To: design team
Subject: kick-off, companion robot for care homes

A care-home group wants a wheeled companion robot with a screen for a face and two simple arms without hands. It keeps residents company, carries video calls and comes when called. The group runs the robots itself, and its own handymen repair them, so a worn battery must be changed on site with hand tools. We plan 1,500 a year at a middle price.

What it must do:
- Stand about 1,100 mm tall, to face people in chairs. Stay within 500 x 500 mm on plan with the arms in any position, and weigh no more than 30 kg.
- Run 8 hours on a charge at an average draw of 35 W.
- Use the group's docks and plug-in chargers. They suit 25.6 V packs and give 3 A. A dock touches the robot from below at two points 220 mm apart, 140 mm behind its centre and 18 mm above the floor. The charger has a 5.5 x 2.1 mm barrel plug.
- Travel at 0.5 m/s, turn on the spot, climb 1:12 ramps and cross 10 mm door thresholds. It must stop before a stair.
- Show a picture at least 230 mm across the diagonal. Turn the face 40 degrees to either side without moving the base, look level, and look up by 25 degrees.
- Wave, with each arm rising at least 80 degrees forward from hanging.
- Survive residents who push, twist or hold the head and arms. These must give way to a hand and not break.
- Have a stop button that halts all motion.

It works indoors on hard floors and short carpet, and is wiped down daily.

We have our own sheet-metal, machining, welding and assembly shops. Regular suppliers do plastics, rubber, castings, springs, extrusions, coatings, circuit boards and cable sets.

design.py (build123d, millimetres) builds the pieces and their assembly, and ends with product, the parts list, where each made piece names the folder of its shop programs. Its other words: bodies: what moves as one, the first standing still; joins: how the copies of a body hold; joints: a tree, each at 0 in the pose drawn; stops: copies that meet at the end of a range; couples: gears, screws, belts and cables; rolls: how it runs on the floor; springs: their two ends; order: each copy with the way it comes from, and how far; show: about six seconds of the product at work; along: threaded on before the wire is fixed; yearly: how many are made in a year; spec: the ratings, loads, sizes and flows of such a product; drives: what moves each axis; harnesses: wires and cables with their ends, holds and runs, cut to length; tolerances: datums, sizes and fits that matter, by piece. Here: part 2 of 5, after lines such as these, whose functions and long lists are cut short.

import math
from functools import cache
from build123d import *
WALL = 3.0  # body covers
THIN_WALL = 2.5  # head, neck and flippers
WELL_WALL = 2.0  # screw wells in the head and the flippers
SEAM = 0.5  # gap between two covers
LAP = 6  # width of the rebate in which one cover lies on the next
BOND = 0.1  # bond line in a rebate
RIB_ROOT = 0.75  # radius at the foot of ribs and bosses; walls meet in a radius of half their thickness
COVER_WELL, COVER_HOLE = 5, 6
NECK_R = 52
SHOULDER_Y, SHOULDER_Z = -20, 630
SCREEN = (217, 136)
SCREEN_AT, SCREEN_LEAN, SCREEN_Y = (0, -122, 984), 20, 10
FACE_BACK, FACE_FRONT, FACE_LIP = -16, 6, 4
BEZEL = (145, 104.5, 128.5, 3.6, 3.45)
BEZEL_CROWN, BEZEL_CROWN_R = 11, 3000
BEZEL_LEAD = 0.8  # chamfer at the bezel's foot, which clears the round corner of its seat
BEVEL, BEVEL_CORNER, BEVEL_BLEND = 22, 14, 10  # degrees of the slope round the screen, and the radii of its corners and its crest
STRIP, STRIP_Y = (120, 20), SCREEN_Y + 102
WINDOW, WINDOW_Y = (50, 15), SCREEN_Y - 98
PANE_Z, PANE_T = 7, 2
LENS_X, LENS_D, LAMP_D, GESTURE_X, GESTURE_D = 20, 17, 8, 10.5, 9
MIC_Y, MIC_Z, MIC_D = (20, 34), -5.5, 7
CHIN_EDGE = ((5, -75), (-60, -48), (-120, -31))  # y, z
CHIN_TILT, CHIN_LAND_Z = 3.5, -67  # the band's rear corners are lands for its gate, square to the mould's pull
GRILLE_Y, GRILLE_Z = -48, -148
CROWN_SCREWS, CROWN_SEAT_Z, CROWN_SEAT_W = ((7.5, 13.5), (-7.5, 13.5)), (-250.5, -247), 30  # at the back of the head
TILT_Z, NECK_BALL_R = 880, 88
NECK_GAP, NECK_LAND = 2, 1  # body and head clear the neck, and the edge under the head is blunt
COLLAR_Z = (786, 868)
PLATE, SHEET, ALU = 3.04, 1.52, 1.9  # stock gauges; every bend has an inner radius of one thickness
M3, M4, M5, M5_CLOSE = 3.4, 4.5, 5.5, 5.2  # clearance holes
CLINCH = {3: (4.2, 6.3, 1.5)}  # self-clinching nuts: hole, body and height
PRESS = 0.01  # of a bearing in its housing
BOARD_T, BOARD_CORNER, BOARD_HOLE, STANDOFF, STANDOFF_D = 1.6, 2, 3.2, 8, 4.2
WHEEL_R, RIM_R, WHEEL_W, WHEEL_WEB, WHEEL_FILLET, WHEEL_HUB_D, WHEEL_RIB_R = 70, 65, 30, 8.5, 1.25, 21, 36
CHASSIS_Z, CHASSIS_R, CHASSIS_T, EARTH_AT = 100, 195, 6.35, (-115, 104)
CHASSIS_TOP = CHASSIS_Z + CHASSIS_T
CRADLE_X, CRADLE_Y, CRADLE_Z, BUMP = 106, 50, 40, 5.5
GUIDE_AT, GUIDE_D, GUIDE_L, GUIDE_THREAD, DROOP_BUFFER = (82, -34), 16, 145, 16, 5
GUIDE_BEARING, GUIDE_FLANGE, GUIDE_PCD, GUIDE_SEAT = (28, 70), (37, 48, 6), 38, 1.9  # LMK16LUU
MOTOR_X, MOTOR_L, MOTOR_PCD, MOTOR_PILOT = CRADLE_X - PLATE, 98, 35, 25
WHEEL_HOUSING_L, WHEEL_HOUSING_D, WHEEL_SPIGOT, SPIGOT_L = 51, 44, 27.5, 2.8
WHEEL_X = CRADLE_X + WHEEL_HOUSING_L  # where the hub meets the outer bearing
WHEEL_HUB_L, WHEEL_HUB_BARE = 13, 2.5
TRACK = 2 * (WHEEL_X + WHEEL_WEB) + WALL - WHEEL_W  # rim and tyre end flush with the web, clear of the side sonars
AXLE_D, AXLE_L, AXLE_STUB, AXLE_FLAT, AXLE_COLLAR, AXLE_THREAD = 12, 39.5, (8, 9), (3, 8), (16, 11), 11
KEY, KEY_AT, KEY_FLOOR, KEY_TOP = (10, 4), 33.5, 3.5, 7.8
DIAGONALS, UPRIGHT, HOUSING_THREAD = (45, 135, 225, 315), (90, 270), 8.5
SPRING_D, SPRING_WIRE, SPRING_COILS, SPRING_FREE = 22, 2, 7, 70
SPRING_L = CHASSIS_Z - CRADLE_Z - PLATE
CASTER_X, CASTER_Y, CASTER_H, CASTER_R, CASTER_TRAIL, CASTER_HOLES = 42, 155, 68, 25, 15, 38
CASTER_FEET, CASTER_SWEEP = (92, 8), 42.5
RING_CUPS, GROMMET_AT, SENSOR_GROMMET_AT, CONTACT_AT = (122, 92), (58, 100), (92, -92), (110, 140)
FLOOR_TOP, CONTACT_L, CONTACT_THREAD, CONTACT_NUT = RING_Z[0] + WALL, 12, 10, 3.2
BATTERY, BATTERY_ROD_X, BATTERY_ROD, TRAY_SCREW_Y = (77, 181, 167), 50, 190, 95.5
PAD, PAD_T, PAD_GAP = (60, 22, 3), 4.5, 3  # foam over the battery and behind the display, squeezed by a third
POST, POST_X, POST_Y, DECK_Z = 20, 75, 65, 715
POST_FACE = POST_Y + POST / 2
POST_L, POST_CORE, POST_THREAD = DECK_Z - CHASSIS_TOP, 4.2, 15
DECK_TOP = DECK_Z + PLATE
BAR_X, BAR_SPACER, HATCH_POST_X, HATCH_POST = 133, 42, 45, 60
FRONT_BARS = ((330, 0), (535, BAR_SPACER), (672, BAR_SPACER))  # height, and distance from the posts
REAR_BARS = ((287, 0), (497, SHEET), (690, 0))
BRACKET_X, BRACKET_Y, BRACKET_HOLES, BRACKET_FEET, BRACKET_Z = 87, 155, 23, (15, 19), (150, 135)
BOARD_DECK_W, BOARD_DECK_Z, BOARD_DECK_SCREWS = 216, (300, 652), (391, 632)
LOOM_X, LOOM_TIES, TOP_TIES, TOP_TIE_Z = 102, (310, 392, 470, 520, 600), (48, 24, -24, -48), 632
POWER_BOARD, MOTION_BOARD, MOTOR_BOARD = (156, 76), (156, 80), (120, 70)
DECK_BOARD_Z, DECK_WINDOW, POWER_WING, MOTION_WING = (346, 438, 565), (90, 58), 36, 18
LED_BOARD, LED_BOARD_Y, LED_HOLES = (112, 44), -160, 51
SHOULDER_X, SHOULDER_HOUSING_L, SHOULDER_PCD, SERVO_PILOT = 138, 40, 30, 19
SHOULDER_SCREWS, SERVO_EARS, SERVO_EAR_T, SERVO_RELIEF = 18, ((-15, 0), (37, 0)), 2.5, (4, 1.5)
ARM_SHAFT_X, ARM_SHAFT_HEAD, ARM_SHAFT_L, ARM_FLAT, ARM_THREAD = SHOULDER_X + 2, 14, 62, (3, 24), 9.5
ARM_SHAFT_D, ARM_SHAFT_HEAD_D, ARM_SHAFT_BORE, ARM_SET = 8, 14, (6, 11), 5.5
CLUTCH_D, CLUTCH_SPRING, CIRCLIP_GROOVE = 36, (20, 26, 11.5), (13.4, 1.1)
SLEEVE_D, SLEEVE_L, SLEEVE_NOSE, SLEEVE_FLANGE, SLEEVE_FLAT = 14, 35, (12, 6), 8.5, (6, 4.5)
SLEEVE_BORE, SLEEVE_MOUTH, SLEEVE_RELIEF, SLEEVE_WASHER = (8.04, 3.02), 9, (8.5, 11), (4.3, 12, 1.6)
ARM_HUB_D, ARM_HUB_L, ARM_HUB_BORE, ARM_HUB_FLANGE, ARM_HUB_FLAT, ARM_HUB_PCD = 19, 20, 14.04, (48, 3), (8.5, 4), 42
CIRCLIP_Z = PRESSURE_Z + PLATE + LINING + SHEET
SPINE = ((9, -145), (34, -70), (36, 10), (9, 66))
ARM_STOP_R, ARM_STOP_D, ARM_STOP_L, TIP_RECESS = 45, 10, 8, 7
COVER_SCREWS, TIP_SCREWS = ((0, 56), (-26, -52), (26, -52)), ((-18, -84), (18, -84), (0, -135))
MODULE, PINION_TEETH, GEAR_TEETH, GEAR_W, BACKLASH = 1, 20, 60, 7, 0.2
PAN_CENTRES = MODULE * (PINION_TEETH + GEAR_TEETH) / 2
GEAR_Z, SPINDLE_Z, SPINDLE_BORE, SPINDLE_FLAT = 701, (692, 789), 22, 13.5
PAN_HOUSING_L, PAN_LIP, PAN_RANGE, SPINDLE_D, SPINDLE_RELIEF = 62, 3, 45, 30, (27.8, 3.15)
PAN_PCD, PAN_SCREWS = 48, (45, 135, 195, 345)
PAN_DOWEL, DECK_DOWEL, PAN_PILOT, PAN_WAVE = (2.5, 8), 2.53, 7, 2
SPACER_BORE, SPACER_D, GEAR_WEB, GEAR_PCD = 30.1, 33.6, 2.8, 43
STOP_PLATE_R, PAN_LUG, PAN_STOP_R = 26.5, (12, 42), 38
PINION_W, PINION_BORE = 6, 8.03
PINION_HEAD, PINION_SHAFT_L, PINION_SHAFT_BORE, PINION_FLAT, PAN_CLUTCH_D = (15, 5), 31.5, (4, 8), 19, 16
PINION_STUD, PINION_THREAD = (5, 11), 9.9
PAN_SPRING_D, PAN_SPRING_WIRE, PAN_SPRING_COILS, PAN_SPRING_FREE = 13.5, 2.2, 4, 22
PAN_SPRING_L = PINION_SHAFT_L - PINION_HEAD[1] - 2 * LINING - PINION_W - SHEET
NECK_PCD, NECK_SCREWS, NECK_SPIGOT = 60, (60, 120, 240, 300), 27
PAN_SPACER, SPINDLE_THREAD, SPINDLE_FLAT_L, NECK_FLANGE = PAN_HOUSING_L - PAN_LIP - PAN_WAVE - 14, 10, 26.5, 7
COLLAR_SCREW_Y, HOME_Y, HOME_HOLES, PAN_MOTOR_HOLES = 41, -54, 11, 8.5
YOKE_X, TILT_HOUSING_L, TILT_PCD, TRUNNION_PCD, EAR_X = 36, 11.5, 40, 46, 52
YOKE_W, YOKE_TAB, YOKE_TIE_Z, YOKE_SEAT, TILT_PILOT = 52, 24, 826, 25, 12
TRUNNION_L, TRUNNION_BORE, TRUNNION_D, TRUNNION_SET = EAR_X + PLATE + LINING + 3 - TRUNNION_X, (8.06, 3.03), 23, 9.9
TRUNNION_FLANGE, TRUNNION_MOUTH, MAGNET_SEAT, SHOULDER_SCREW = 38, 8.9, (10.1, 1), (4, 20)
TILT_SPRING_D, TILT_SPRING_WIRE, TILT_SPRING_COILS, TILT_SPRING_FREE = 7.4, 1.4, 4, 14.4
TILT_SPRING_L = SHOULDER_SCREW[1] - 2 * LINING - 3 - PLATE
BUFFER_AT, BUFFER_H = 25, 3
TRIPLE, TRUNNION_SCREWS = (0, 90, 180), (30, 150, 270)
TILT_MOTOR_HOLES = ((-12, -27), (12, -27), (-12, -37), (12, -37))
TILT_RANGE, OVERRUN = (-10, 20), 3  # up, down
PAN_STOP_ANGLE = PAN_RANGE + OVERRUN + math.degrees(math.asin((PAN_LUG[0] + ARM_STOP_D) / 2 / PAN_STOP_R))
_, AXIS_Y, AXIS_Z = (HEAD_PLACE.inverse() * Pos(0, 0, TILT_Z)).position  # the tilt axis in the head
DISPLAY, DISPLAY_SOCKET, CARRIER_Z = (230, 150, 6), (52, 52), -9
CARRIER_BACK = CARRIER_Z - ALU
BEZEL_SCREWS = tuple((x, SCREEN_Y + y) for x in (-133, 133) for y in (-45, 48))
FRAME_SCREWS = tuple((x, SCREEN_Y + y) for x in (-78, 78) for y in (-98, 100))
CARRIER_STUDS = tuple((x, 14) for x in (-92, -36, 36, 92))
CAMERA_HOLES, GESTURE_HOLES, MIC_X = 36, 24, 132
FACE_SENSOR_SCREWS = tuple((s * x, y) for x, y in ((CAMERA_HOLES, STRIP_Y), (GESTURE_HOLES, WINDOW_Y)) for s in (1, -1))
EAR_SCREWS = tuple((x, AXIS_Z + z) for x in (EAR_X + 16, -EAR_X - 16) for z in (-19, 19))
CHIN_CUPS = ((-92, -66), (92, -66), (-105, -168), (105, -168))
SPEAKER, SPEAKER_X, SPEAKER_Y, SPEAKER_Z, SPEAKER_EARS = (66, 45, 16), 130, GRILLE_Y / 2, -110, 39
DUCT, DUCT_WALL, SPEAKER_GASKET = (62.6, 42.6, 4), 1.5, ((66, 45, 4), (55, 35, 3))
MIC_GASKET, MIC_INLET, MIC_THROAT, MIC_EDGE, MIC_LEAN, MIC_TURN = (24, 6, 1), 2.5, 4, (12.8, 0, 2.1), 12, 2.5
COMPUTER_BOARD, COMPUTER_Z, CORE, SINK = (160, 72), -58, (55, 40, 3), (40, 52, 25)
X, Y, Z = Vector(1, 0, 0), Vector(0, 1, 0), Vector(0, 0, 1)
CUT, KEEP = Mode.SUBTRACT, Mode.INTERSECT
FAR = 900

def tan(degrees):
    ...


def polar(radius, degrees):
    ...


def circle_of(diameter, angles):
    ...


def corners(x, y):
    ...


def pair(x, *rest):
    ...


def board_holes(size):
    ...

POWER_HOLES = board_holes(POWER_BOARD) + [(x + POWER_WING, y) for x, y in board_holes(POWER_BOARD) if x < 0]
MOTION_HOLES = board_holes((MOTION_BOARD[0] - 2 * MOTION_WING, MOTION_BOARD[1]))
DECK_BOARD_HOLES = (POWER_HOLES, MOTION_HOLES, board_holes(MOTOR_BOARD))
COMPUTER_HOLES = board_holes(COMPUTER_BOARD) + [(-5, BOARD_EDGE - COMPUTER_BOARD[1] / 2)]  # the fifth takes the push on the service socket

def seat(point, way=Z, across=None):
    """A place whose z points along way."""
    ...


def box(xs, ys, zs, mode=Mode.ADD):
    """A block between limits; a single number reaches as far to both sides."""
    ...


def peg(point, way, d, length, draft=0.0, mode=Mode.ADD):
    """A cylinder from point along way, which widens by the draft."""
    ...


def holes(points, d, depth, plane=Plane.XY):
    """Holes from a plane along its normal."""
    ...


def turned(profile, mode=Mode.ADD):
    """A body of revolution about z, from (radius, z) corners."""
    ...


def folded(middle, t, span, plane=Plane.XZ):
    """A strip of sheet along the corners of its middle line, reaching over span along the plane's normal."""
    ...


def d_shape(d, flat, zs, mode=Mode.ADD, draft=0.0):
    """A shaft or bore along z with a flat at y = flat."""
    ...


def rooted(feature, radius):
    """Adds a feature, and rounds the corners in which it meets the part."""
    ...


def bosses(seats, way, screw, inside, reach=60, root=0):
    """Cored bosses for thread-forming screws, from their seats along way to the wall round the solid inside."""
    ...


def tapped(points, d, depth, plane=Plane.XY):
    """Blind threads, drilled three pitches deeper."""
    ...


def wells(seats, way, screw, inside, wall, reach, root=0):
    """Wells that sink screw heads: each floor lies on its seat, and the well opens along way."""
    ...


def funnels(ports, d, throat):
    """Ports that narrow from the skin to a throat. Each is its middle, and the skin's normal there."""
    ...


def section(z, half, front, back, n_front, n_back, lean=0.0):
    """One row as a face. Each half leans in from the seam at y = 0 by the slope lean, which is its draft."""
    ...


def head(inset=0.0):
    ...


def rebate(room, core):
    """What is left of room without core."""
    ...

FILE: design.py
# ---------------------------------------------------------------- head and neck covers


def head_slice(inset, zs):
    with BuildPart() as part:
        add(head(inset))
        box(200, 200, zs, KEEP)
    return part.part


def bezel_outline(inset):
    foot = [(-inset, inset)] if inset else [(0, BEZEL_LEAD), (BEZEL_LEAD, 0)]
    with BuildPart() as prism:
        loft([section(h, *(size - less - h * tan(1) for size in BEZEL[:3]), *BEZEL[3:]) for h, less in (*foot, (14, inset))], ruled=True)
    return prism.part


def bezel_seat(grow, z):
    with BuildPart() as prism:
        loft([section(h, *(size + grow + h * tan(1) for size in BEZEL[:3]), *BEZEL[3:]) for h in (z, 14)], ruled=True)
        fillet(prism.faces().sort_by(Axis.Z)[0].edges(), THIN_WALL / 2)
    return prism.part


@cache
def moulded_face_frame():
    """The face frame before its microphone ports are drilled."""
    with BuildPart() as room:
        add(head_slice(THIN_WALL, (-30, -THIN_WALL)))
        fillet(room.faces().sort_by(Axis.Z)[-1].edges(), THIN_WALL / 2)
    with BuildPart() as posts:
        for x, y in FRAME_SCREWS:
            peg((x, y, CARRIER_Z), Z, 6, -CARRIER_Z - 1, 1)
    with BuildPart() as frame:
        add(head_slice(0, (FACE_BACK, FACE_FRONT)))
        fillet(frame.faces().sort_by(Axis.Z)[-1].edges(), 1.5)
        add(room.part, mode=CUT)
        add(head_slice(1.15, (-30, FACE_BACK + FACE_LIP + SEAM)), mode=CUT)
        add(bezel_seat(SEAM, 0), mode=CUT)
        box(DISPLAY[0] / 2 + 0.4, (SCREEN_Y - DISPLAY[1] / 2 - 0.4, SCREEN_Y + DISPLAY[1] / 2 + 0.4), 5, CUT)
        rooted(posts.part, RIB_ROOT)
        under = Plane.XY.offset(CARRIER_Z)
        holes(FRAME_SCREWS, 2.3, -CARRIER_Z, under)
        holes(BEZEL_SCREWS, 7, -CARRIER_Z, under)
        holes([(-LENS_X, STRIP_Y)], LENS_D + 1, -CARRIER_Z, under)
        holes([(LENS_X, STRIP_Y)], LAMP_D + 1, -CARRIER_Z, under)
        holes(pair(GESTURE_X, WINDOW_Y), GESTURE_D + 5, -CARRIER_Z, under)
    return frame.part


def microphone_ports():
    return [head().find_intersection_points(Axis((s * FAR, y, MIC_Z), X * -s))[0] for s in (1, -1) for y in MIC_Y]


@cache
def make_face_frame():
    with BuildPart() as frame:
        add(moulded_face_frame())
        funnels(microphone_ports(), MIC_D, MIC_THROAT)
    return frame.part


def strip_webs(inset):
    """Join the ends of the camera strip's seat to the bezel's rim, where only a slit would be left between them."""
    end = (STRIP[0] + SEAM) / 2 + 0.8 * inset
    with BuildPart() as room:
        add(bezel_outline(inset - BOND / 2))
        box(200, 200, (-1, PANE_Z - 0.8 * inset), KEEP)
        fillet(room.faces().sort_by(Axis.Z)[-1].edges(), THIN_WALL / 2)
    with BuildPart() as webs:
        for s in (1, -1):
            box((s * end / 2, s * end), (STRIP_Y, 200), (0, BEZEL_CROWN))
        add(room.part, mode=CUT)
    return webs.part


@cache
def bezel_form(inset):
    """The crowned face, with the slope down to the glass and the seats of the two panes."""
    with BuildPart() as form:
        add(bezel_outline(inset))
        with BuildSketch(Plane.XZ.offset(-SCREEN_Y)):
            with BuildLine():
                crown = CenterArc((0, BEZEL_CROWN - BEZEL_CROWN_R), BEZEL_CROWN_R - inset, 86, 3.5)
                Polyline(crown @ 1, ((crown @ 1).X, -10), ((crown @ 0).X, -10), crown @ 0)
            make_face()
        revolve(axis=Axis((0, SCREEN_Y, 0), Z), mode=KEEP)
        if inset:
            fillet(form.edges().filter_by(lambda edge: edge.length > SCREEN[0] / 4 and 0 < edge.center().Z < BEZEL_CROWN - inset - 1.5), THIN_WALL / 2)
        for z in (-4, 12):
            with BuildSketch(Plane((0, SCREEN_Y, z))):
                grow = (z - 1 + 1.08 * inset) / tan(BEVEL)
                RectangleRounded(SCREEN[0] + 2 * grow, SCREEN[1] + 2 * grow, 1 if z < 0 else BEVEL_CORNER)
        loft(ruled=True, mode=CUT)
        if not inset:
            fillet(form.edges(Select.NEW).filter_by(lambda edge: edge.bounding_box().min.Z > 3), BEVEL_BLEND)
        for (w, h), y in ((STRIP, STRIP_Y), (WINDOW, WINDOW_Y)):
            with BuildSketch(Plane((0, y, PANE_Z - 0.8 * inset))):
                RectangleRounded(w + SEAM + 1.6 * inset, h + SEAM + 1.6 * inset, 3 + 0.8 * inset)
            extrude(amount=8, mode=CUT)
        if inset:
            add(strip_webs(inset), mode=CUT)
    return form.part


def camera_ports(play):
    with BuildSketch() as ports:
        for x, d in ((-LENS_X, LENS_D), (LENS_X, LAMP_D)):
            with Locations((x, 0)):
                Circle((d + play) / 2)
    return ports.sketch


def gesture_ports(play):
    with BuildSketch() as ports:
        with Locations(pair(GESTURE_X, 0)):
            RectangleRounded(GESTURE_D + play, GESTURE_D + 1 + play, 1.5)
    return ports.sketch


@cache
def make_screen_bezel():
    upper, lower = camera_ports(SEAM), gesture_ports(SEAM)
    with BuildPart() as bezel:
        add(bezel_form(0))
        add(bezel_form(THIN_WALL), mode=CUT)
        with BuildSketch():
            with Locations((0, SCREEN_Y)):
                RectangleRounded(*SCREEN, 1)
            with Locations((0, STRIP_Y)):
                add(upper)
            with Locations((0, WINDOW_Y)):
                add(lower)
        extrude(amount=BEZEL_CROWN, mode=CUT)
        bosses([(x, y, CARRIER_Z) for x, y in BEZEL_SCREWS], Z, 2.9, head_slice(0, (-20, 6.3)))
    return bezel.part


def pane(size, ports):
    with BuildPart() as part:
        with BuildSketch():
            RectangleRounded(*size, 3)
            add(ports, mode=CUT)
        extrude(amount=PANE_T)
    return part.part


@cache
def make_camera_strip():
    return pane(STRIP, camera_ports(SEAM))


@cache
def make_lower_window():
    return pane(WINDOW, gesture_ports(SEAM))


@cache
def moulded_head_shell():
    """The head shell before its screw holes are drilled."""
    outer, inner = CROWN_SEAT_Z
    with BuildPart() as front:
        box(200, 200, (FACE_BACK - SEAM, 0))
    with BuildPart() as shell:
        add(head())
        box(200, (SEAM / 2, 200), (-300, FACE_BACK + FACE_LIP), KEEP)
        add(head(THIN_WALL), mode=CUT)
        add(rebate(front.part, head(1.3)), mode=CUT)  # a lip hooks under the face frame
        with BuildSketch(Plane.YZ):  # two screws from behind draw it into that lip
            Polygon((SEAM / 2, outer), (22, outer), (22, inner), (SEAM / 2, inner - 0.2), align=None)
        extrude(amount=CROWN_SEAT_W / 2, both=True)
        box(CROWN_SEAT_W / 2, (8, 30), (-300, outer), CUT)
    return shell.part


@cache
def make_head_shell():
    with BuildPart() as shell:
        add(moulded_head_shell())
        holes(CROWN_SCREWS, M3, 5, Plane.XY.offset(CROWN_SEAT_Z[0]))
    return shell.part


def behind_chin(grow):
    """The room behind the white band that runs under the face."""
    with BuildPart() as room:
        with BuildSketch(Plane.YZ):
            with BuildLine():
                edge = ThreePointArc(*((y, z + grow) for y, z in CHIN_EDGE))
                Polyline(edge @ 1, ((edge @ 1).X, -300), ((edge @ 0).X, -300), edge @ 0)
            make_face()
        extrude(amount=200, both=True)
    return room.part


def grille_room(grow):
    with BuildPart() as room:
        with BuildSketch(Plane.YZ):
            with BuildLine():
                bend = [(10, GRILLE_Z - 4 - grow), (GRILLE_Y - grow, GRILLE_Z - grow), (GRILLE_Y - grow, 0)]
                FilletPolyline(*bend, radius=16 + grow)
                Polyline(bend[-1], (10, 0), bend[0])
            make_face()
        extrude(amount=200, both=True)
    return room.part


@cache
def head_underside():
    with BuildPart() as wall:
        add(head())
        box(200, (-200, -SEAM / 2), (-300, FACE_BACK - SEAM), KEEP)
        add(head(THIN_WALL), mode=CUT)
    return wall.part


@cache
def make_chin_band():
    with BuildPart() as band:
        add(head_underside())
        add(rebate(behind_chin(SEAM / 2), head((THIN_WALL + BOND) / 2)), mode=CUT)
        add(behind_chin(-LAP), mode=CUT)
        split(bisect_by=Plane((0, -SEAM / 2, CHIN_LAND_Z), X, Y.rotate(Axis.X, -CHIN_TILT)), keep=Keep.BOTTOM)
    return band.part


@cache
def black_underside():
    with BuildPart() as wall:
        add(head_underside())
        add(behind_chin(-SEAM / 2), mode=KEEP)
        add(rebate(head((THIN_WALL - BOND) / 2), behind_chin(-LAP - SEAM)), mode=CUT)
    return wall.part


HEAD_WELLS = [(x, -PLATE, z) for x, z in CHIN_CUPS]


def neck_ball(grow):
    with BuildPart() as ball:
        with Locations(seat((0, AXIS_Y, AXIS_Z), X)):
            Sphere(NECK_BALL_R + grow)
    return ball.part


def neck_land():
    """The cone that blunts the edge of the neck's opening, where the neck's room leaves less wall than the land."""
    focus, count = Z * AXIS_Z, 48
    rim = rebate(neck_ball(NECK_GAP), head(NECK_LAND)).faces().filter_by(GeomType.BSPLINE)[0].outer_wire()
    rays = [rim @ (k / count) - focus for k in range(count)]
    mouth = Face(Wire([Edge.make_spline([focus + ray * (-130 / ray.Y) for ray in rays], periodic=True)]))
    with BuildPart() as cone:
        loft([mouth, scale(mouth, 0.3, about=focus, mode=Mode.PRIVATE)], ruled=True)
    return cone.part


@cache
def make_lower_head_cover():
    with BuildPart() as cover:
        add(black_underside())
        add(grille_room(SEAM / 2), mode=CUT)
        with BuildPart(mode=CUT):  # the grille's lip lies behind the wall
            add(head((THIN_WALL - BOND) / 2 + 0.1))
            add(grille_room(LAP + SEAM), mode=KEEP)
        add(neck_ball(NECK_GAP), mode=CUT)
        add(neck_land(), mode=CUT)
        wells(HEAD_WELLS, -Y, 3, head(1), WELL_WALL, 140, THIN_WALL / 2)
    return cover.part


@cache
def make_left_grille():
    mouth = Plane((SPEAKER_X + SPEAKER[2] + PAD_GAP, SPEAKER_Y, SPEAKER_Z), Z, X)
    with BuildPart() as duct:  # leads the sound from the speaker's gasket to the slots
        for wall, taper, mode in ((0, -0.6, Mode.ADD), (DUCT_WALL, 0.6, CUT)):
            with BuildSketch(mouth):
                RectangleRounded(DUCT[0] - 2 * wall, DUCT[1] - 2 * wall, DUCT[2] - wall)
            extrude(amount=25, taper=taper, mode=mode)
        add(head(THIN_WALL - 0.5), mode=KEEP)
    with BuildPart() as grille:
        add(black_underside())
        add(grille_room(LAP), mode=KEEP)
        box((-200, 0), 200, 300, CUT)
        add(rebate(rebate(grille_room(2 * LAP), grille_room(-SEAM / 2)), head((THIN_WALL + BOND) / 2 + 0.1)), mode=CUT)
        rooted(duct.part, (DUCT_WALL + THIN_WALL) / 4)
        with BuildSketch(Plane.YZ.offset(SPEAKER_X)):
            with Locations((SPEAKER_Y, SPEAKER_Z)), GridLocations(5.5, 30, 7, 2):
                SlotOverall(27, 2.6, rotation=90)
        extrude(amount=50, mode=CUT)
    return grille.part


@cache
def make_right_grille():
    return mirror(make_left_grille(), Plane.YZ)


def collar_form(inset, top):
    """The neck, flaring into a ball about the tilt axis, which is its origin."""
    r, ball, floor = NECK_R - inset, NECK_BALL_R - inset, COLLAR_Z[0] - TILT_Z + inset * WALL / THIN_WALL
    with BuildPart() as form:
        with BuildSketch(Plane.XZ) as half:
            with BuildLine():
                waist, rim = (r, -math.sqrt(ball ** 2 - r ** 2)), (math.sqrt(ball ** 2 - top ** 2), top)
                Polyline(rim, (0, top), (0, floor), (r - 0.5, floor), waist)
                RadiusArc(waist, rim, -ball)
            make_face()
            fillet(half.vertices().sort_by_distance(waist)[0], THIN_WALL / 2 + inset)
            fillet(half.vertices().sort_by_distance((r, floor))[0], WALL / 2 + THIN_WALL - inset)
        revolve(axis=Axis.Z)
    return form.part


@cache
def make_neck_collar():
    top, floor = COLLAR_Z[1] - TILT_Z, Plane.XY.offset(COLLAR_Z[0] - TILT_Z)
    with BuildPart() as collar:
        add(collar_form(0, top))
        add(collar_form(THIN_WALL, top + 1), mode=CUT)
        holes([(0, 0)], 71, 5, floor)
        holes([(0, COLLAR_SCREW_Y), (0, -COLLAR_SCREW_Y)], M3, 5, floor)
    return collar.part


# ---------------------------------------------------------------- chassis and frame

SIDES = (Location(), Rot(0, 0, 180))  # left and right, or rear and front
GUIDES = [(s * GUIDE_AT[0], s * GUIDE_AT[1]) for s in (1, -1)]
GUIDE_SCREWS = [(x + dx, y + dy) for x, y in GUIDES for dx, dy in circle_of(GUIDE_PCD, DIAGONALS)]
GROMMETS = pair(*GROMMET_AT) + pair(*SENSOR_GROMMET_AT)
CASTER_SCREWS = [(x, s * CASTER_Y + y) for s in (1, -1) for x, y in corners(*CASTER_FEET)]
BRACKET_SCREWS = [(x + dx, y) for x, y in corners(BRACKET_X, BRACKET_Y - BRACKET_FEET[1]) for dx in (-BRACKET_FEET[0], BRACKET_FEET[0])]
TRAY_SCREWS = [(0, TRAY_SCREW_Y), (0, -TRAY_SCREW_Y)]


def windows(points, size, t, plane=Plane.XY, radius=8):
    """Rounded openings through a sheet."""
    with BuildSketch(plane) as cutouts:
        with Locations(points):
            RectangleRounded(*size, radius)
    extrude(cutouts.sketch, t, dir=plane.z_dir, mode=CUT)


def hat(half, height, brim, t):
    """The middle line of a hat section: its brims lie on 0, and half and height are outside sizes."""
    side = [(brim, t / 2), (half - t / 2, t / 2), (half - t / 2, height - t / 2)]
    return side + [(-x, z) for x, z in side[::-1]]


@cache
def make_chassis_plate():
    with BuildPart() as plate:
        with BuildSketch() as outline:
            Circle(CHASSIS_R)
            with Locations(pair(TRACK / 2 + 28, 0)):
                Rectangle(100, 2 * WHEEL_R + 4, mode=CUT)
            fillet(outline.vertices(), 6)
        extrude(amount=CHASSIS_T)
        holes(corners(POST_X, POST_Y), M5, CHASSIS_T)
        holes(GROMMETS, 20, CHASSIS_T)
        holes(GUIDES, GUIDE_D + 1, CHASSIS_T)
        holes([*corners(*RING_CUPS), *GUIDE_SCREWS, EARTH_AT], 4, CHASSIS_T)
        holes(CASTER_SCREWS + BRACKET_SCREWS + TRAY_SCREWS + pair(BATTERY_ROD_X, 0), 5, CHASSIS_T)
    return plate.part


@cache
def make_drive_cradle():
    x, low, top = CRADLE_X - PLATE / 2, CRADLE_Z + PLATE / 2, WHEEL_R + 21
    side = [(CRADLE_Y, 0), (CRADLE_Y, WHEEL_R - 5), (22, top)]
    with BuildPart() as cradle:
        folded([(-x, top), (-x, low), (x, low), (x, top)], PLATE, (-CRADLE_Y, CRADLE_Y))
        with BuildSketch(Plane.YZ) as cheek:
            Polygon(*side, *((-y, z) for y, z in side[::-1]), align=None)
            fillet(cheek.vertices(), 8)
        extrude(amount=200, both=True, mode=KEEP)
        axle = Plane((-CRADLE_X, 0, WHEEL_R), Y, X)
        holes([(0, 0)], WHEEL_SPIGOT + 0.3, 2 * CRADLE_X, axle)
        holes(circle_of(MOTOR_PCD, DIAGONALS), M4, 2 * CRADLE_X, axle)
        holes(GUIDES, 8.4, PLATE, Plane.XY.offset(CRADLE_Z))
    return cradle.part


def housing(outer, length, bore, spigot, bearing, depth):
    """A round bearing housing: the spigot lies under z = 0, and the seat opens at the top. The bore centres the motor by its pilot."""
    r, s, b = outer / 2, spigot / 2, bearing / 2
    turned([(bore / 2, 0.3 - SPIGOT_L), (bore / 2 + 0.3, -SPIGOT_L), (s - 0.3, -SPIGOT_L), (s, 0.3 - SPIGOT_L), (s, 0), (r - 0.5, 0), (r, 0.5),
            (r, length - 0.5), (r - 0.5, length), (b + 0.5, length), (b, length - 0.5), (b, length - depth), (bore / 2, length - depth)])


@cache
def make_wheel_housing():
    with BuildPart() as part:  # seat for two 6001 bearings
        housing(WHEEL_HOUSING_D, WHEEL_HOUSING_L, MOTOR_PILOT, WHEEL_SPIGOT, 28, 16)
        holes(circle_of(MOTOR_PCD, DIAGONALS), M4, WHEEL_HOUSING_L)
    return part.part


@cache
def make_bearing_cap():
    with BuildPart() as cap:  # keeps the outer rings in the wheel housing
        add(ring(24, WHEEL_HOUSING_D, SHEET))
        holes(circle_of(MOTOR_PCD, DIAGONALS), M4, SHEET)
    return cap.part


@cache
def make_wheel_axle():
    r, stub, neck, collar, shoulder = AXLE_D / 2, AXLE_STUB[0] / 2, AXLE_STUB[1], AXLE_COLLAR[0] / 2, AXLE_COLLAR[1]
    with BuildPart() as axle:
        turned([(0, 0), (stub - 0.5, 0), (stub, 0.5), (stub, neck - 0.5), (stub + 0.5, neck), (collar, neck), (collar, shoulder), (r, shoulder),
                (r, AXLE_L - 0.5), (r - 0.5, AXLE_L), (0, AXLE_L)])
        tapped([(0, 0)], 5, AXLE_THREAD, Plane(seat((0, 0, AXLE_L), -Z)))
        box(stub, (AXLE_FLAT[0], stub), (0, AXLE_FLAT[1]), CUT)
        with BuildSketch(Plane((0, KEY_FLOOR, KEY_AT), Z, Y)):  # DIN 6885 keyway
            SlotOverall(*KEY)
        extrude(amount=3, mode=CUT)
    return axle.part


@cache
def make_wheel_hub():
    bore, r, end = AXLE_D / 2, WHEEL_HUB_D / 2, WHEEL_HUB_L
    with BuildPart() as hub:  # knurled where the wheel is moulded round it
        turned([(bore, 0.3), (bore + 0.3, 0), (8.2, 0), (8.2, 1), (r - 0.5, 1), (r, 1.5), (r, end), (bore, end)])
        box(KEY[1] / 2, (0, KEY_TOP), (0, end), CUT)  # DIN 6885 keyway
    return hub.part


@cache
def make_wheel():
    back, front = WHEEL_WEB - WALL / 2, WHEEL_WEB + WALL / 2
    inner, outer, r, hub = front - WHEEL_W, WHEEL_HUB_L, RIM_R, WHEEL_HUB_D / 2
    with BuildPart() as wheel:  # dished over the bearing housing
        turned([(hub, WHEEL_HUB_BARE), (hub + 2.4, WHEEL_HUB_BARE), (hub + 2.5, back), (r - 3, back), (r - 2.7, inner), (r - 0.3, inner), (r, WHEEL_WEB),
                (r - 0.1, front), (hub + 3, front), (hub + 2.9, outer), (hub, outer)])
        with BuildSketch(Plane.XY.offset(front)):
            with PolarLocations((WHEEL_RIB_R + hub + 1) / 2, 8, 32.5):
                SlotOverall(WHEEL_RIB_R - hub - 1, 2)
        extrude(amount=2.8, taper=1)
        rib_ends = wheel.edges(Select.NEW).filter_by_position(Axis.Z, front + 1, front + 2)
        with BuildSketch(Plane.XY.offset(back)):
            with PolarLocations((r + 25.5) / 2, 8, 10):
                Rectangle(r - 28.5, 2.1)
        extrude(amount=-16, taper=0.6)
        rib_ends += wheel.edges(Select.NEW).filter_by_position(Axis.Z, back - 15, back - 1)
        web = wheel.faces().filter_by(Plane.XY).filter_by_position(Axis.Z, back - 1, front + 1)
        roots = web.edges().sort_by(SortBy.LENGTH)[:-1]  # the rim's outer edge stays square for the tyre
        fillet(roots + rib_ends, WHEEL_FILLET)
    return wheel.part


@cache
def make_tyre():
    half, crest = WHEEL_W / 2, WHEEL_X + WHEEL_WEB - TRACK / 2
    with BuildPart() as tyre:
        with BuildSketch(Plane.XZ):
            with BuildLine():
                tread = ThreePointArc((WHEEL_R - 1.5, -half), (WHEEL_R, 0), (WHEEL_R - 1.5, half))
                Polyline(tread @ 1, (RIM_R - 0.1, half), (RIM_R, crest), (RIM_R - 0.3, -half), tread @ 0)
            make_face()
        revolve(axis=Axis.Z)
    return tyre.part


@cache
def make_caster_bracket():
    height = CHASSIS_Z - CASTER_H
    with BuildPart() as bracket:
        folded(hat(CASTER_X + 35, height, CASTER_FEET[0] + 9, PLATE), PLATE, (-26.5, 26.5))
        holes(corners(*CASTER_FEET), M5, PLATE)
        holes([p for x, y in corners(CASTER_HOLES / 2, CASTER_HOLES / 2) for p in pair(CASTER_X + x, y)], M5, height)
    return bracket.part


@cache
def make_charging_contact():
    with BuildPart() as contact:
        turned([(0, -2), (8, -2), (8, 0), (2, 0), (2, CONTACT_L - 0.5), (1.5, CONTACT_L), (0, CONTACT_L)])
    return contact.part


@cache
def make_battery_tray():
    x = BATTERY[0] / 2 + 1 + SHEET / 2
    with BuildPart() as tray:
        folded([(-x, 26), (-x, SHEET / 2), (x, SHEET / 2), (x, 26)], SHEET, (-TRAY_SCREW_Y - 9, TRAY_SCREW_Y + 9))
        fillet(tray.edges().filter_by(Axis.X).group_by(Axis.Z)[-1], 8)
        holes(TRAY_SCREWS, M5, SHEET)
    return tray.part


@cache
def make_battery_strap():
    with BuildPart() as strap:
        with BuildSketch():
            RectangleRounded(2 * BATTERY_ROD_X + 18, 24, 6)
        extrude(amount=PLATE)
        holes(pair(BATTERY_ROD_X, 0), M5, PLATE)
    return strap.part


@cache
def make_foam_pad():
    with BuildPart() as pad:
        with BuildSketch():
            RectangleRounded(*PAD)
        extrude(amount=PAD_T)
    return pad.part


@cache
def make_speaker_gasket():
    with BuildPart() as gasket:
        with BuildSketch():
            RectangleRounded(*SPEAKER_GASKET[0])
            RectangleRounded(*SPEAKER_GASKET[1], mode=CUT)
        extrude(amount=PAD_T)
    return gasket.part


MIC_THROATS = pair((MIC_Y[1] - MIC_Y[0]) / 2, 0)
MIC_NOSE = seat(MIC_EDGE, X.rotate(Axis.Y, -MIC_LEAN))  # lies along the face frame's wall


@cache
def make_microphone_gasket():
    with BuildPart() as gasket:  # each microphone hears through its own port only
        with BuildSketch():
            RectangleRounded(*MIC_GASKET)
        extrude(amount=PAD_T)
        holes(MIC_THROATS, MIC_INLET, PAD_T)
    return gasket.part


def post_section():
    """The outline of a 20 x 20 profile with 6 mm slots."""
    slot = [(-9.2, 10), (-3.1, 10), (-3.1, 8.2), (-5.5, 8.2), (-5.5, 6.7), (-2.8, 4)]
    side = slot + [(-x, y) for x, y in slot[::-1]]
    return side + [(y, -x) for x, y in side] + [(-x, -y) for x, y in side] + [(-y, x) for x, y in side]


# Cross holes set the heights of bars, board deck and shoulders. All four posts are drilled alike.
POST_HOLES = [(Z * (z - CHASSIS_TOP), Y) for z in sorted([z for z, _ in FRONT_BARS + REAR_BARS] + list(BOARD_DECK_SCREWS))]
POST_HOLES += [(Z * (SHOULDER_Z + dz - CHASSIS_TOP), X) for dz in (-SHOULDER_SCREWS, SHOULDER_SCREWS)]


@cache
def make_post():
    with BuildPart() as post:
        with BuildSketch():
            Polygon(*post_section()[::-1], align=None)
            Circle(POST_CORE / 2, mode=CUT)
        extrude(amount=POST_L)
        for z in (0, POST_L - POST_THREAD):
            peg((0, 0, z), Z, 5, POST_THREAD, mode=CUT)
        for middle, across in POST_HOLES:
            peg(middle - across * POST / 2, across, M5_CLOSE, POST, mode=CUT)
    return post.part


def cover_bar(cover_hole, more=()):
    with BuildPart() as bar:
        with BuildSketch():
            SlotOverall(2 * BAR_X + 15, 18)
        extrude(amount=PLATE)
        holes(pair(POST_X, 0), M5_CLOSE, PLATE)
        holes([*pair(BAR_X, 0), *more], cover_hole, PLATE)
    return bar.part


@cache
def make_front_bar():
    return cover_bar(COVER_HOLE)


@cache
def make_rear_bar():
    return cover_bar(3, pair(HATCH_POST_X, 0))


def cover_bracket(z, cover_hole):
    with BuildPart() as bracket:
        folded([(-30, PLATE / 2), (-PLATE / 2, PLATE / 2), (-PLATE / 2, z + 7 - CHASSIS_TOP)], PLATE, (-31, 31), Plane.YZ)
        fillet(bracket.edges().filter_by(Axis.Y).group_by(Axis.Z)[-1], 6)
        holes(pair(BRACKET_FEET[0], -BRACKET_FEET[1]), M5, PLATE)
        holes(pair(BRACKET_HOLES, z - CHASSIS_TOP), cover_hole, PLATE, Plane.XZ)
    return bracket.part


@cache
def make_cover_bracket():
    return cover_bracket(BRACKET_Z[0], COVER_HOLE)


@cache
def make_rear_bracket():
    return cover_bracket(BRACKET_Z[1], 3)  # a driver passes over it to the front cover's screws


@cache
def make_board_deck():
    (low, top), y, back = BOARD_DECK_Z, POST_FACE + SHEET / 2, Plane((0, POST_FACE, 0), -X, Y)
    with BuildPart() as deck:
        with BuildSketch(back):
            with Locations((0, (low + top - 8) / 2)):
                RectangleRounded(BOARD_DECK_W, top - 8 - low, 4)
        extrude(amount=SHEET)
        folded([(y, top - 20), (y, top - SHEET / 2), (24, top - SHEET / 2)], SHEET, (-7, 7), Plane.YZ)  # holds the neck loom
        for mounts, z, middle in zip(DECK_BOARD_HOLES, DECK_BOARD_Z, (POWER_WING / 2, 0, 0)):
            holes([(x, z + dz) for x, dz in mounts], STANDOFF_D, SHEET, back)
            windows([(middle, z)], DECK_WINDOW, SHEET, back)
        holes([p for z in (*BOARD_DECK_SCREWS, REAR_BARS[1][0]) for p in pair(POST_X, z)], M5, SHEET, back)
        tie_slots = [p for z in LOOM_TIES for p in pair(LOOM_X - 5, z)] + [(x + dx, TOP_TIE_Z) for x in TOP_TIES for dx in (-5, 5)]
        windows(tie_slots, (4, 8), SHEET, back, 1)
    return deck.part


PAN_STOPS = circle_of(2 * PAN_STOP_R, (270 + PAN_STOP_ANGLE, 270 - PAN_STOP_ANGLE))


@cache
def make_shoulder_deck():
    with BuildPart() as deck:
        with BuildSketch() as outline:
            Rectangle(2 * POST_X + POST, 2 * POST_Y + POST)
            with Locations(pair(POST_X, 0)):
                Rectangle(50, 96, mode=CUT)
            fillet(outline.vertices(), 6)
        extrude(amount=PLATE)
        holes(corners(POST_X, POST_Y) + PAN_STOPS, M5, PLATE)
        holes([(0, 0)], 38, PLATE)
        holes(circle_of(PAN_PCD, PAN_SCREWS) + pair(PAN_MOTOR_HOLES, PAN_CENTRES), M3, PLATE)
        holes([(0, PAN_CENTRES)], PAN_PILOT, PLATE)
        holes(circle_of(PAN_PCD, UPRIGHT), DECK_DOWEL, PLATE)
        holes(pair(HOME_HOLES, HOME_Y), 3, PLATE)
    return deck.part

# ---------------------------------------------------------------- shoulder, pan and tilt joints


@cache
def make_shoulder_bracket():
    height = SHOULDER_X - POST_X - POST / 2
    web = Plane((SHOULDER_Y, 0, height - PLATE))
    with BuildPart() as bracket:
        folded(hat(51, height, POST_FACE, PLATE), PLATE, (-28, 28))
        holes(corners(POST_Y, SHOULDER_SCREWS), M5_CLOSE, PLATE)
        holes([(0, 0)], 22.2, PLATE, web)
        holes(circle_of(SHOULDER_PCD, UPRIGHT), M3, PLATE, web)
        holes(SERVO_EARS, 3, PLATE, web)
    return bracket.part


@cache
def make_shoulder_housing():
    with BuildPart() as part:  # seat for two 608 bearings
        housing(38, SHOULDER_HOUSING_L, SERVO_PILOT, 22, 22 - PRESS, 24)
        tapped(circle_of(SHOULDER_PCD, UPRIGHT), 3, HOUSING_THREAD)
        holes(pair(*SERVO_EARS[0]), *SERVO_RELIEF)  # room for the tip of a servo screw
        tapped(circle_of(SHOULDER_PCD, DIAGONALS), 4, HOUSING_THREAD, Plane(seat((0, 0, SHOULDER_HOUSING_L), -Z)))
    return part.part


@cache
def make_arm_shaft():
    r, hub, bore, depth, end = ARM_SHAFT_D / 2, ARM_SHAFT_HEAD_D / 2, ARM_SHAFT_BORE[0] / 2, ARM_SHAFT_BORE[1], ARM_SHAFT_L
    with BuildPart() as shaft:
        turned([(0, depth), (bore, depth), (bore, 0.4), (bore + 0.4, 0), (hub - 0.5, 0), (hub, 0.5), (hub, ARM_SHAFT_HEAD - 1.3),
                (hub - 1.3, ARM_SHAFT_HEAD), (r, ARM_SHAFT_HEAD), (r, end - 0.5), (r - 0.5, end), (0, end)])
        tapped([(0, 0)], 4, ARM_THREAD, Plane(seat((0, 0, end), -Z)))
        box(r, (ARM_FLAT[0], r), (end - ARM_FLAT[1], end), CUT)
        peg((0, 0, ARM_SET), Y, 4, hub, mode=CUT)
    return shaft.part


@cache
def make_clutch_sleeve():
    r, rim, mouth, end = SLEEVE_D / 2, CLUTCH_D / 2, SLEEVE_MOUTH / 2, SLEEVE_L
    nose, neck, root, top = SLEEVE_NOSE[0] / 2, SLEEVE_NOSE[1], CIRCLIP_GROOVE[0] / 2, CIRCLIP_Z + 1
    with BuildPart() as sleeve:  # groove for a DIN 471 circlip, size 14
        turned([(0, 2), (mouth - 2, 2), (mouth, 0), (nose, 0), (nose, neck), (rim, neck), (rim, SLEEVE_FLANGE), (r, SLEEVE_FLANGE),
                (r, top - CIRCLIP_GROOVE[1]), (root, top - CIRCLIP_GROOVE[1]), (root, top), (r, top), (r, end - 0.4), (r - 0.4, end), (0, end)])
        d_shape(*SLEEVE_BORE, (0, end), CUT)
        peg((0, 0, end), -Z, *SLEEVE_RELIEF, mode=CUT)
        box(r, (SLEEVE_FLAT[0], r), (end - SLEEVE_FLAT[1], end), CUT)
    return sleeve.part


ARM_HUB_SCREWS = circle_of(ARM_HUB_PCD, TRUNNION_SCREWS)


@cache
def make_arm_hub():
    bore, r, rim, flange, end = ARM_HUB_BORE / 2, ARM_HUB_D / 2, ARM_HUB_FLANGE[0] / 2, ARM_HUB_FLANGE[1], ARM_HUB_L
    with BuildPart() as hub:  # its long bore keeps the flipper square
        turned([(bore, 0.4), (bore + 0.4, 0), (rim, 0), (rim, flange), (r, flange), (r, end - 0.3), (r - 0.3, end), (bore, end)])
        box(r, (ARM_HUB_FLAT[0], r), (end - ARM_HUB_FLAT[1], end), CUT)
        holes(ARM_HUB_SCREWS, 3, flange)
    return hub.part


def clutch_plate(d, t, shaft, flat):
    with BuildPart() as plate:
        peg((0, 0, 0), Z, d, t)
        d_shape(shaft + 0.2, flat + 0.1, (0, t), CUT)
    return plate.part


@cache
def make_clutch_plate():
    return clutch_plate(CLUTCH_D, SHEET, SLEEVE_D, SLEEVE_FLAT[0])


@cache
def make_pressure_plate():
    return clutch_plate(CLUTCH_D, PLATE, ARM_HUB_D, ARM_HUB_FLAT[0])


@cache
def make_pan_clutch_plate():
    return clutch_plate(PAN_CLUTCH_D, SHEET, ARM_SHAFT_D, ARM_FLAT[0])


@cache
def make_arm_spine():
    with BuildPart() as spine:
        with BuildSketch() as outline:
            Polygon(*SPINE, *((-x, y) for x, y in SPINE[::-1]), align=None)
            fillet(outline.vertices(), 8)
        extrude(amount=PLATE)
        holes([(0, 0)], ARM_HUB_D + 0.25, PLATE)
        holes([(0, -ARM_STOP_R)], M5, PLATE)
        holes([*COVER_SCREWS, *TIP_SCREWS, *ARM_HUB_SCREWS], M3, PLATE)
    return spine.part


def teeth(count, width):
    """A spur gear with involute flanks of 20 degrees and a tooth on +x."""
    pitch = MODULE * count / 2
    base, root, tip = pitch * math.cos(math.radians(20)), pitch - 1.25 * MODULE, pitch + MODULE

    def involute(r):
        angle = math.acos(min(base / r, 1))
        return math.tan(angle) - angle

    def flank(r, tooth, hand):
        half = (math.pi * MODULE - BACKLASH) / 4 / pitch + involute(pitch) - involute(r)
        return polar(r, 360 * tooth / count + hand * math.degrees(half))

    edges, foot = [], max(base, root)
    for k in range(count):
        for hand in (-1, 1):
            edges.append(Edge.make_three_point_arc(*(flank(r, k, hand) for r in (foot, pitch + 0.2 * MODULE, tip))))
            if base > root:
                edges.append(Edge.make_line(flank(root, k, hand), flank(base, k, hand)))
        edges += [Edge.make_line(flank(tip, k, -1), flank(tip, k, 1)), Edge.make_line(flank(root, k, 1), flank(root, k + 1, -1))]
    extrude(Face(Wire(edges)), width, dir=Z)


GEAR_SCREWS = circle_of(GEAR_PCD, DIAGONALS)


@cache
def make_pan_gear():
    rim, web = MODULE * GEAR_TEETH / 2 - 4, GEAR_W - GEAR_WEB
    with BuildPart() as gear:  # centred by the lower spacer
        teeth(GEAR_TEETH, GEAR_W)
        turned([(0, 0), (rim + 0.1, 0), (rim, web), (0, web)], CUT)
        holes([(0, 0)], SPACER_D + 0.15, GEAR_W)
        holes(GEAR_SCREWS, M3, GEAR_W)
    return gear.part


@cache
def make_pan_stop_plate():
    with BuildPart() as plate:  # its lug is also the home flag
        with BuildSketch() as outline:
            Circle(STOP_PLATE_R)
            Rectangle(*PAN_LUG, align=(Align.CENTER, Align.MAX))
            fillet(outline.vertices().filter_by_position(Axis.Y, -PAN_LUG[1], -1), 1.5)
        extrude(amount=PLATE)
        d_shape(SPINDLE_D + 0.2, SPINDLE_FLAT + 0.1, (0, PLATE), CUT)
        holes(GEAR_SCREWS, 3, PLATE)
    return plate.part


@cache
def make_gear_spacer():
    return ring(SPACER_BORE, SPACER_D, GEAR_W)


@cache
def make_pan_pinion():
    with BuildPart() as pinion:
        teeth(PINION_TEETH, PINION_W)
        Hole(PINION_BORE / 2)
    return pinion.part


@cache
def make_pinion_shaft():
    r, hub, head, end = ARM_SHAFT_D / 2, PINION_HEAD[0] / 2, PINION_HEAD[1], PINION_SHAFT_L
    (bore, depth), stud, tip = PINION_SHAFT_BORE, PINION_STUD[0] / 2, PINION_SHAFT_L + PINION_STUD[1]
    with BuildPart() as shaft:
        turned([(0, 0), (hub - 0.3, 0), (hub, 0.3), (hub, head), (r, head), (r, end - 0.3), (r - 0.3, end),
                (stud, end), (stud, tip - 0.6), (stud - 0.6, tip), (0, tip)])
        holes([(0, 0)], bore, depth)
        holes([(0, 0)], bore - 0.2, depth + 1)
        box(r, (ARM_FLAT[0], r), (end - PINION_FLAT, end), CUT)
        peg((0, 0, head / 2), Y, 3, hub, mode=CUT)
    return shaft.part


DOWEL_DEPTH = PAN_DOWEL[1] - 3


@cache
def make_pan_housing():
    top, bore = PAN_HOUSING_L, 42 / 2
    with BuildPart() as part:  # two 6806 bearings slide in it; a wave spring under its lip holds them down on the deck
        turned([(bore, 0.5), (bore + 0.5, 0), (27, 0), (27, top), (19, top), (19, top - PAN_LIP), (bore, top - PAN_LIP)])
        tapped(circle_of(PAN_PCD, PAN_SCREWS), 3, HOUSING_THREAD)
        holes(circle_of(PAN_PCD, UPRIGHT), PAN_DOWEL[0] - 2 * PRESS, DOWEL_DEPTH + 0.5)
        holes(circle_of(PAN_PCD, UPRIGHT), PAN_DOWEL[0] - 0.2, DOWEL_DEPTH + 1.5)
    return part.part


@cache
def make_pan_spacer():
    return ring(SPACER_BORE, SPACER_D, PAN_SPACER)


@cache
def make_pan_spindle():
    top, bore = SPINDLE_Z[1] - SPINDLE_Z[0], SPINDLE_BORE / 2
    shoulder = round(DECK_TOP + PAN_HOUSING_L - PAN_LIP - PAN_WAVE - SPINDLE_Z[0], 2)
    spigot, end = NECK_SPIGOT / 2, top + SPIGOT_L
    r, root, journal = SPINDLE_D / 2, SPINDLE_RELIEF[0] / 2, SPINDLE_THREAD + SPINDLE_RELIEF[1]
    with BuildPart() as spindle:  # M30 x 1.5 for a KM6 locknut
        turned([(bore, 1), (bore + 1, 0), (r - 1, 0), (r, 1), (r, SPINDLE_THREAD), (root, SPINDLE_THREAD), (root, journal), (r, journal),
                (r, shoulder), (16.7, shoulder), (16.7, top - NECK_FLANGE), (35, top - NECK_FLANGE), (35, top - 0.5), (34.5, top),
                (spigot, top), (spigot, end - 0.5), (spigot - 0.5, end), (bore + 1, end), (bore, end - 1)])
        box(10, (SPINDLE_FLAT, 16), (0, SPINDLE_FLAT_L), CUT)
        holes(circle_of(NECK_PCD, NECK_SCREWS), 4, NECK_FLANGE, Plane.XY.offset(top - NECK_FLANGE))
    return spindle.part


def horn(lean, along):
    """A point on the face of the yoke that a buffer meets when the head leans back so far."""
    p = Vector(along, -AXIS_Y - PLATE - BUFFER_H).rotate(Axis.Z, -lean)
    return p.X, p.Y


@cache
def make_yoke_base():
    with BuildPart() as base:
        with BuildSketch():
            Rectangle(2 * YOKE_X, YOKE_W)
            RectangleRounded(48, 2 * COLLAR_SCREW_Y + 10, 17)
            with Locations(pair(YOKE_X, 0)):
                Rectangle(2 * PLATE, YOKE_TAB + 0.2, mode=CUT)
        extrude(amount=PLATE)
        holes([(0, 0)], NECK_SPIGOT + 0.2, PLATE)
        holes(circle_of(NECK_PCD, NECK_SCREWS), M4, PLATE)
        holes([(0, COLLAR_SCREW_Y), (0, -COLLAR_SCREW_Y)], 3, PLATE)
    return base.part


@cache
def make_yoke_cheek():
    foot, half = SPINDLE_Z[1] + PLATE - TILT_Z, YOKE_W / 2
    up, down = SCREEN_LEAN - TILT_RANGE[0] + OVERRUN, SCREEN_LEAN - TILT_RANGE[1] - OVERRUN
    with BuildPart() as cheek:  # its tab is welded into the base, and the seats of both cheeks are then reamed in line
        with BuildSketch() as outline:
            Polygon((-half, foot), (half, foot), (half, -16), horn(up, BUFFER_AT + 8), horn(up, BUFFER_AT - 8), (0, 28),
                    horn(down, 8 - BUFFER_AT), horn(down, -BUFFER_AT - 8), (-half, -16), align=None)
            fillet(outline.vertices().sort_by(Axis.Y)[2:], 2)
            with Locations((0, foot)):
                Rectangle(YOKE_TAB, 2 * PLATE)
        extrude(amount=PLATE)
        holes([(0, 0)], YOKE_SEAT, PLATE)
        holes(circle_of(TILT_PCD, TRIPLE), 3, PLATE)
        holes(TILT_MOTOR_HOLES, M3, PLATE)
        windows(pair(6, YOKE_TIE_Z - TILT_Z), (4, 8), PLATE, radius=1)
    return cheek.part


@cache
def make_tilt_housing():
    with BuildPart() as part:  # seat for a 6804 bearing
        housing(48, TILT_HOUSING_L, TILT_PILOT, YOKE_SEAT - 0.02, 32 - PRESS, 7)
        holes([(0, 0)], 27, 2, Plane.XY.offset(TILT_HOUSING_L - 9))
        holes(circle_of(TILT_PCD, TRIPLE), M3, TILT_HOUSING_L)
    return part.part


@cache
def make_trunnion():
    ear, end, rim, (pocket, sunk) = TRUNNION_L - 3, TRUNNION_L, TRUNNION_FLANGE / 2, MAGNET_SEAT
    with BuildPart() as trunnion:
        turned([(0, sunk + 2), (TRUNNION_MOUTH / 2 - 2, sunk + 2), (TRUNNION_MOUTH / 2, sunk), (pocket / 2, sunk), (pocket / 2, 0), (9.5, 0),
                (10, 0.5), (10, 7.5), (TRUNNION_D / 2, 7.5), (TRUNNION_D / 2, ear), (rim, ear), (rim, end), (0, end)])
        d_shape(*TRUNNION_BORE, (0, end), CUT)
        peg((0, 0, TRUNNION_SET), Y, 3, TRUNNION_D, mode=CUT)
    return trunnion.part


@cache
def make_pressure_ring():
    with BuildPart() as part:
        add(ring(TRUNNION_D, TRUNNION_PCD + 10, PLATE))
        holes(circle_of(TRUNNION_PCD, TRUNNION_SCREWS), SHOULDER_SCREW[0] + 0.3, PLATE)
    return part.part


@cache
def make_tilt_ear():
    top = -AXIS_Y - 1.5 * PLATE
    face = Plane((EAR_X, 0, 0), Z, X)
    with BuildPart() as ear:
        folded([(EAR_X + PLATE / 2, -20), (EAR_X + PLATE / 2, top), (EAR_X + 24, top)], PLATE, (-28, 28), Plane.XY)
        fillet(ear.edges().filter_by(Axis.X).group_by(Axis.Y)[0], 14)
        holes([(0, 0)], TRUNNION_D + 0.25, PLATE, face)
        holes(circle_of(TRUNNION_PCD, TRUNNION_SCREWS), 3, PLATE, face)
        holes([(x, z - AXIS_Z) for x, z in EAR_SCREWS[:2]], 3, 4, Plane.XZ.offset(-top - 2))
    return ear.part


@cache
def make_head_deck():
    top, x, z = Plane.XZ, SPEAKER_X - PLATE / 2, CARRIER_BACK - PLATE / 2
    side, tail = SPEAKER_X - 9, CROWN_SEAT_Z[1] + PLATE / 2
    with BuildPart() as deck:
        with BuildSketch(top) as outline:
            edge = [(side, z - 8), (side, -163), (114, -185)]
            Polygon(*edge[::-1], *((-a, b) for a, b in edge), align=None)
            fillet(outline.vertices(), 5)
        extrude(amount=PLATE)
        folded([(-x, SPEAKER_Y - 10), (-x, -PLATE / 2), (x, -PLATE / 2), (x, SPEAKER_Y - 10)], PLATE, (SPEAKER_Z - 46, SPEAKER_Z + 46), Plane.XY)
        folded([(-PLATE / 2, -180), (-PLATE / 2, tail), (19.5, tail)], PLATE, (1 - CROWN_SEAT_W / 2, CROWN_SEAT_W / 2 - 1), Plane.YZ)
        folded([(-PLATE / 2, z - 20), (-PLATE / 2, z), (22, z)], PLATE, (-100, 100), Plane.YZ)
        windows([(0, -134)], (54, 80), PLATE, top, 5)
        windows([(0, COMPUTER_Z)], (126, 48), PLATE, top)
        windows(pair(88, -110), (44, 24), PLATE, top)
        holes([(a, COMPUTER_Z - b) for a, b in COMPUTER_HOLES], STANDOFF_D, PLATE, top)
        with BuildSketch(top), Locations(EAR_SCREWS):  # the ears take the width that the yoke gives them
            SlotOverall(M3 + 2.4, M3)
        extrude(amount=PLATE, mode=CUT)
        holes(CROWN_SCREWS, CLINCH[3][0], PLATE, Plane.XY.offset(CROWN_SEAT_Z[1]))
        holes(CARRIER_STUDS, M3, PLATE, Plane.XY.offset(CARRIER_BACK - PLATE))
        holes(CHIN_CUPS, CLINCH[3][0], PLATE, top)
        across = Plane((-SPEAKER_X, SPEAKER_Y, SPEAKER_Z), -Z, X)
        holes(pair(SPEAKER_EARS, 0), CLINCH[3][0], 2 * SPEAKER_X, across)
    return deck.part


@cache
def make_display_carrier():
    with BuildPart() as plate:
        with BuildSketch():
            with Locations((0, SCREEN_Y + 2)):
                RectangleRounded(284, 226, 70)
        extrude(amount=ALU)
        windows([(0, 52), (0, -22)], (150, 46), ALU)
        windows(pair(MIC_X, sum(MIC_Y) / 2), (7, 12), ALU, radius=1)
        holes(BEZEL_SCREWS + FRAME_SCREWS, M3, ALU)
        holes(CARRIER_STUDS, 3, ALU)
        holes(FACE_SENSOR_SCREWS, CLINCH[3][0], ALU)
        holes(pair(LENS_X, STRIP_Y), LENS_D + 1, ALU)
        holes(pair(GESTURE_X, WINDOW_Y), GESTURE_D + 5, ALU)
    return plate.part


def sink_section():
    """Seven fins on a 3 mm base."""
    width, _, height = SINK
    fin, count = 1.6, 7
    starts = [k * (width - fin) / (count - 1) - width / 2 for k in range(count)]
    comb = [p for x in starts for p in ((x, 3), (x, height), (x + fin, height), (x + fin, 3))]
    return [(-width / 2, 0), (width / 2, 0), *comb[-2:0:-1]]


@cache
def make_heat_sink():
    with BuildPart() as sink:
        with BuildSketch(Plane.YZ):
            Polygon(*sink_section(), align=None)
        extrude(amount=SINK[1] / 2, both=True)
    return sink.part


def circuit_board(size, mounts):
    with BuildPart() as board:
        with BuildSketch():
            RectangleRounded(*size, BOARD_CORNER)
        extrude(amount=BOARD_T)
        holes(mounts, BOARD_HOLE, BOARD_T)
    return board.part


@cache
def make_power_board():
    return circuit_board(POWER_BOARD, POWER_HOLES)


@cache
def make_motion_board():
    return circuit_board(MOTION_BOARD, MOTION_HOLES)


@cache
def make_motor_board():
    return circuit_board(MOTOR_BOARD, board_holes(MOTOR_BOARD))


@cache
def make_computer_board():
    return circuit_board(COMPUTER_BOARD, COMPUTER_HOLES)


@cache
def make_led_board():
    return circuit_board(LED_BOARD, pair(LED_HOLES, 0))


@cache
def make_wheel_spring():
    return ring(SPRING_D - 2 * SPRING_WIRE, SPRING_D, SPRING_L)  # a coil spring, drawn as a tube of its fitted length


@cache
def make_pan_spring():
    return ring(PAN_SPRING_D - 2 * PAN_SPRING_WIRE, PAN_SPRING_D, PAN_SPRING_L)


@cache
def make_tilt_spring():
    return ring(TILT_SPRING_D - 2 * TILT_SPRING_WIRE, TILT_SPRING_D, TILT_SPRING_L)
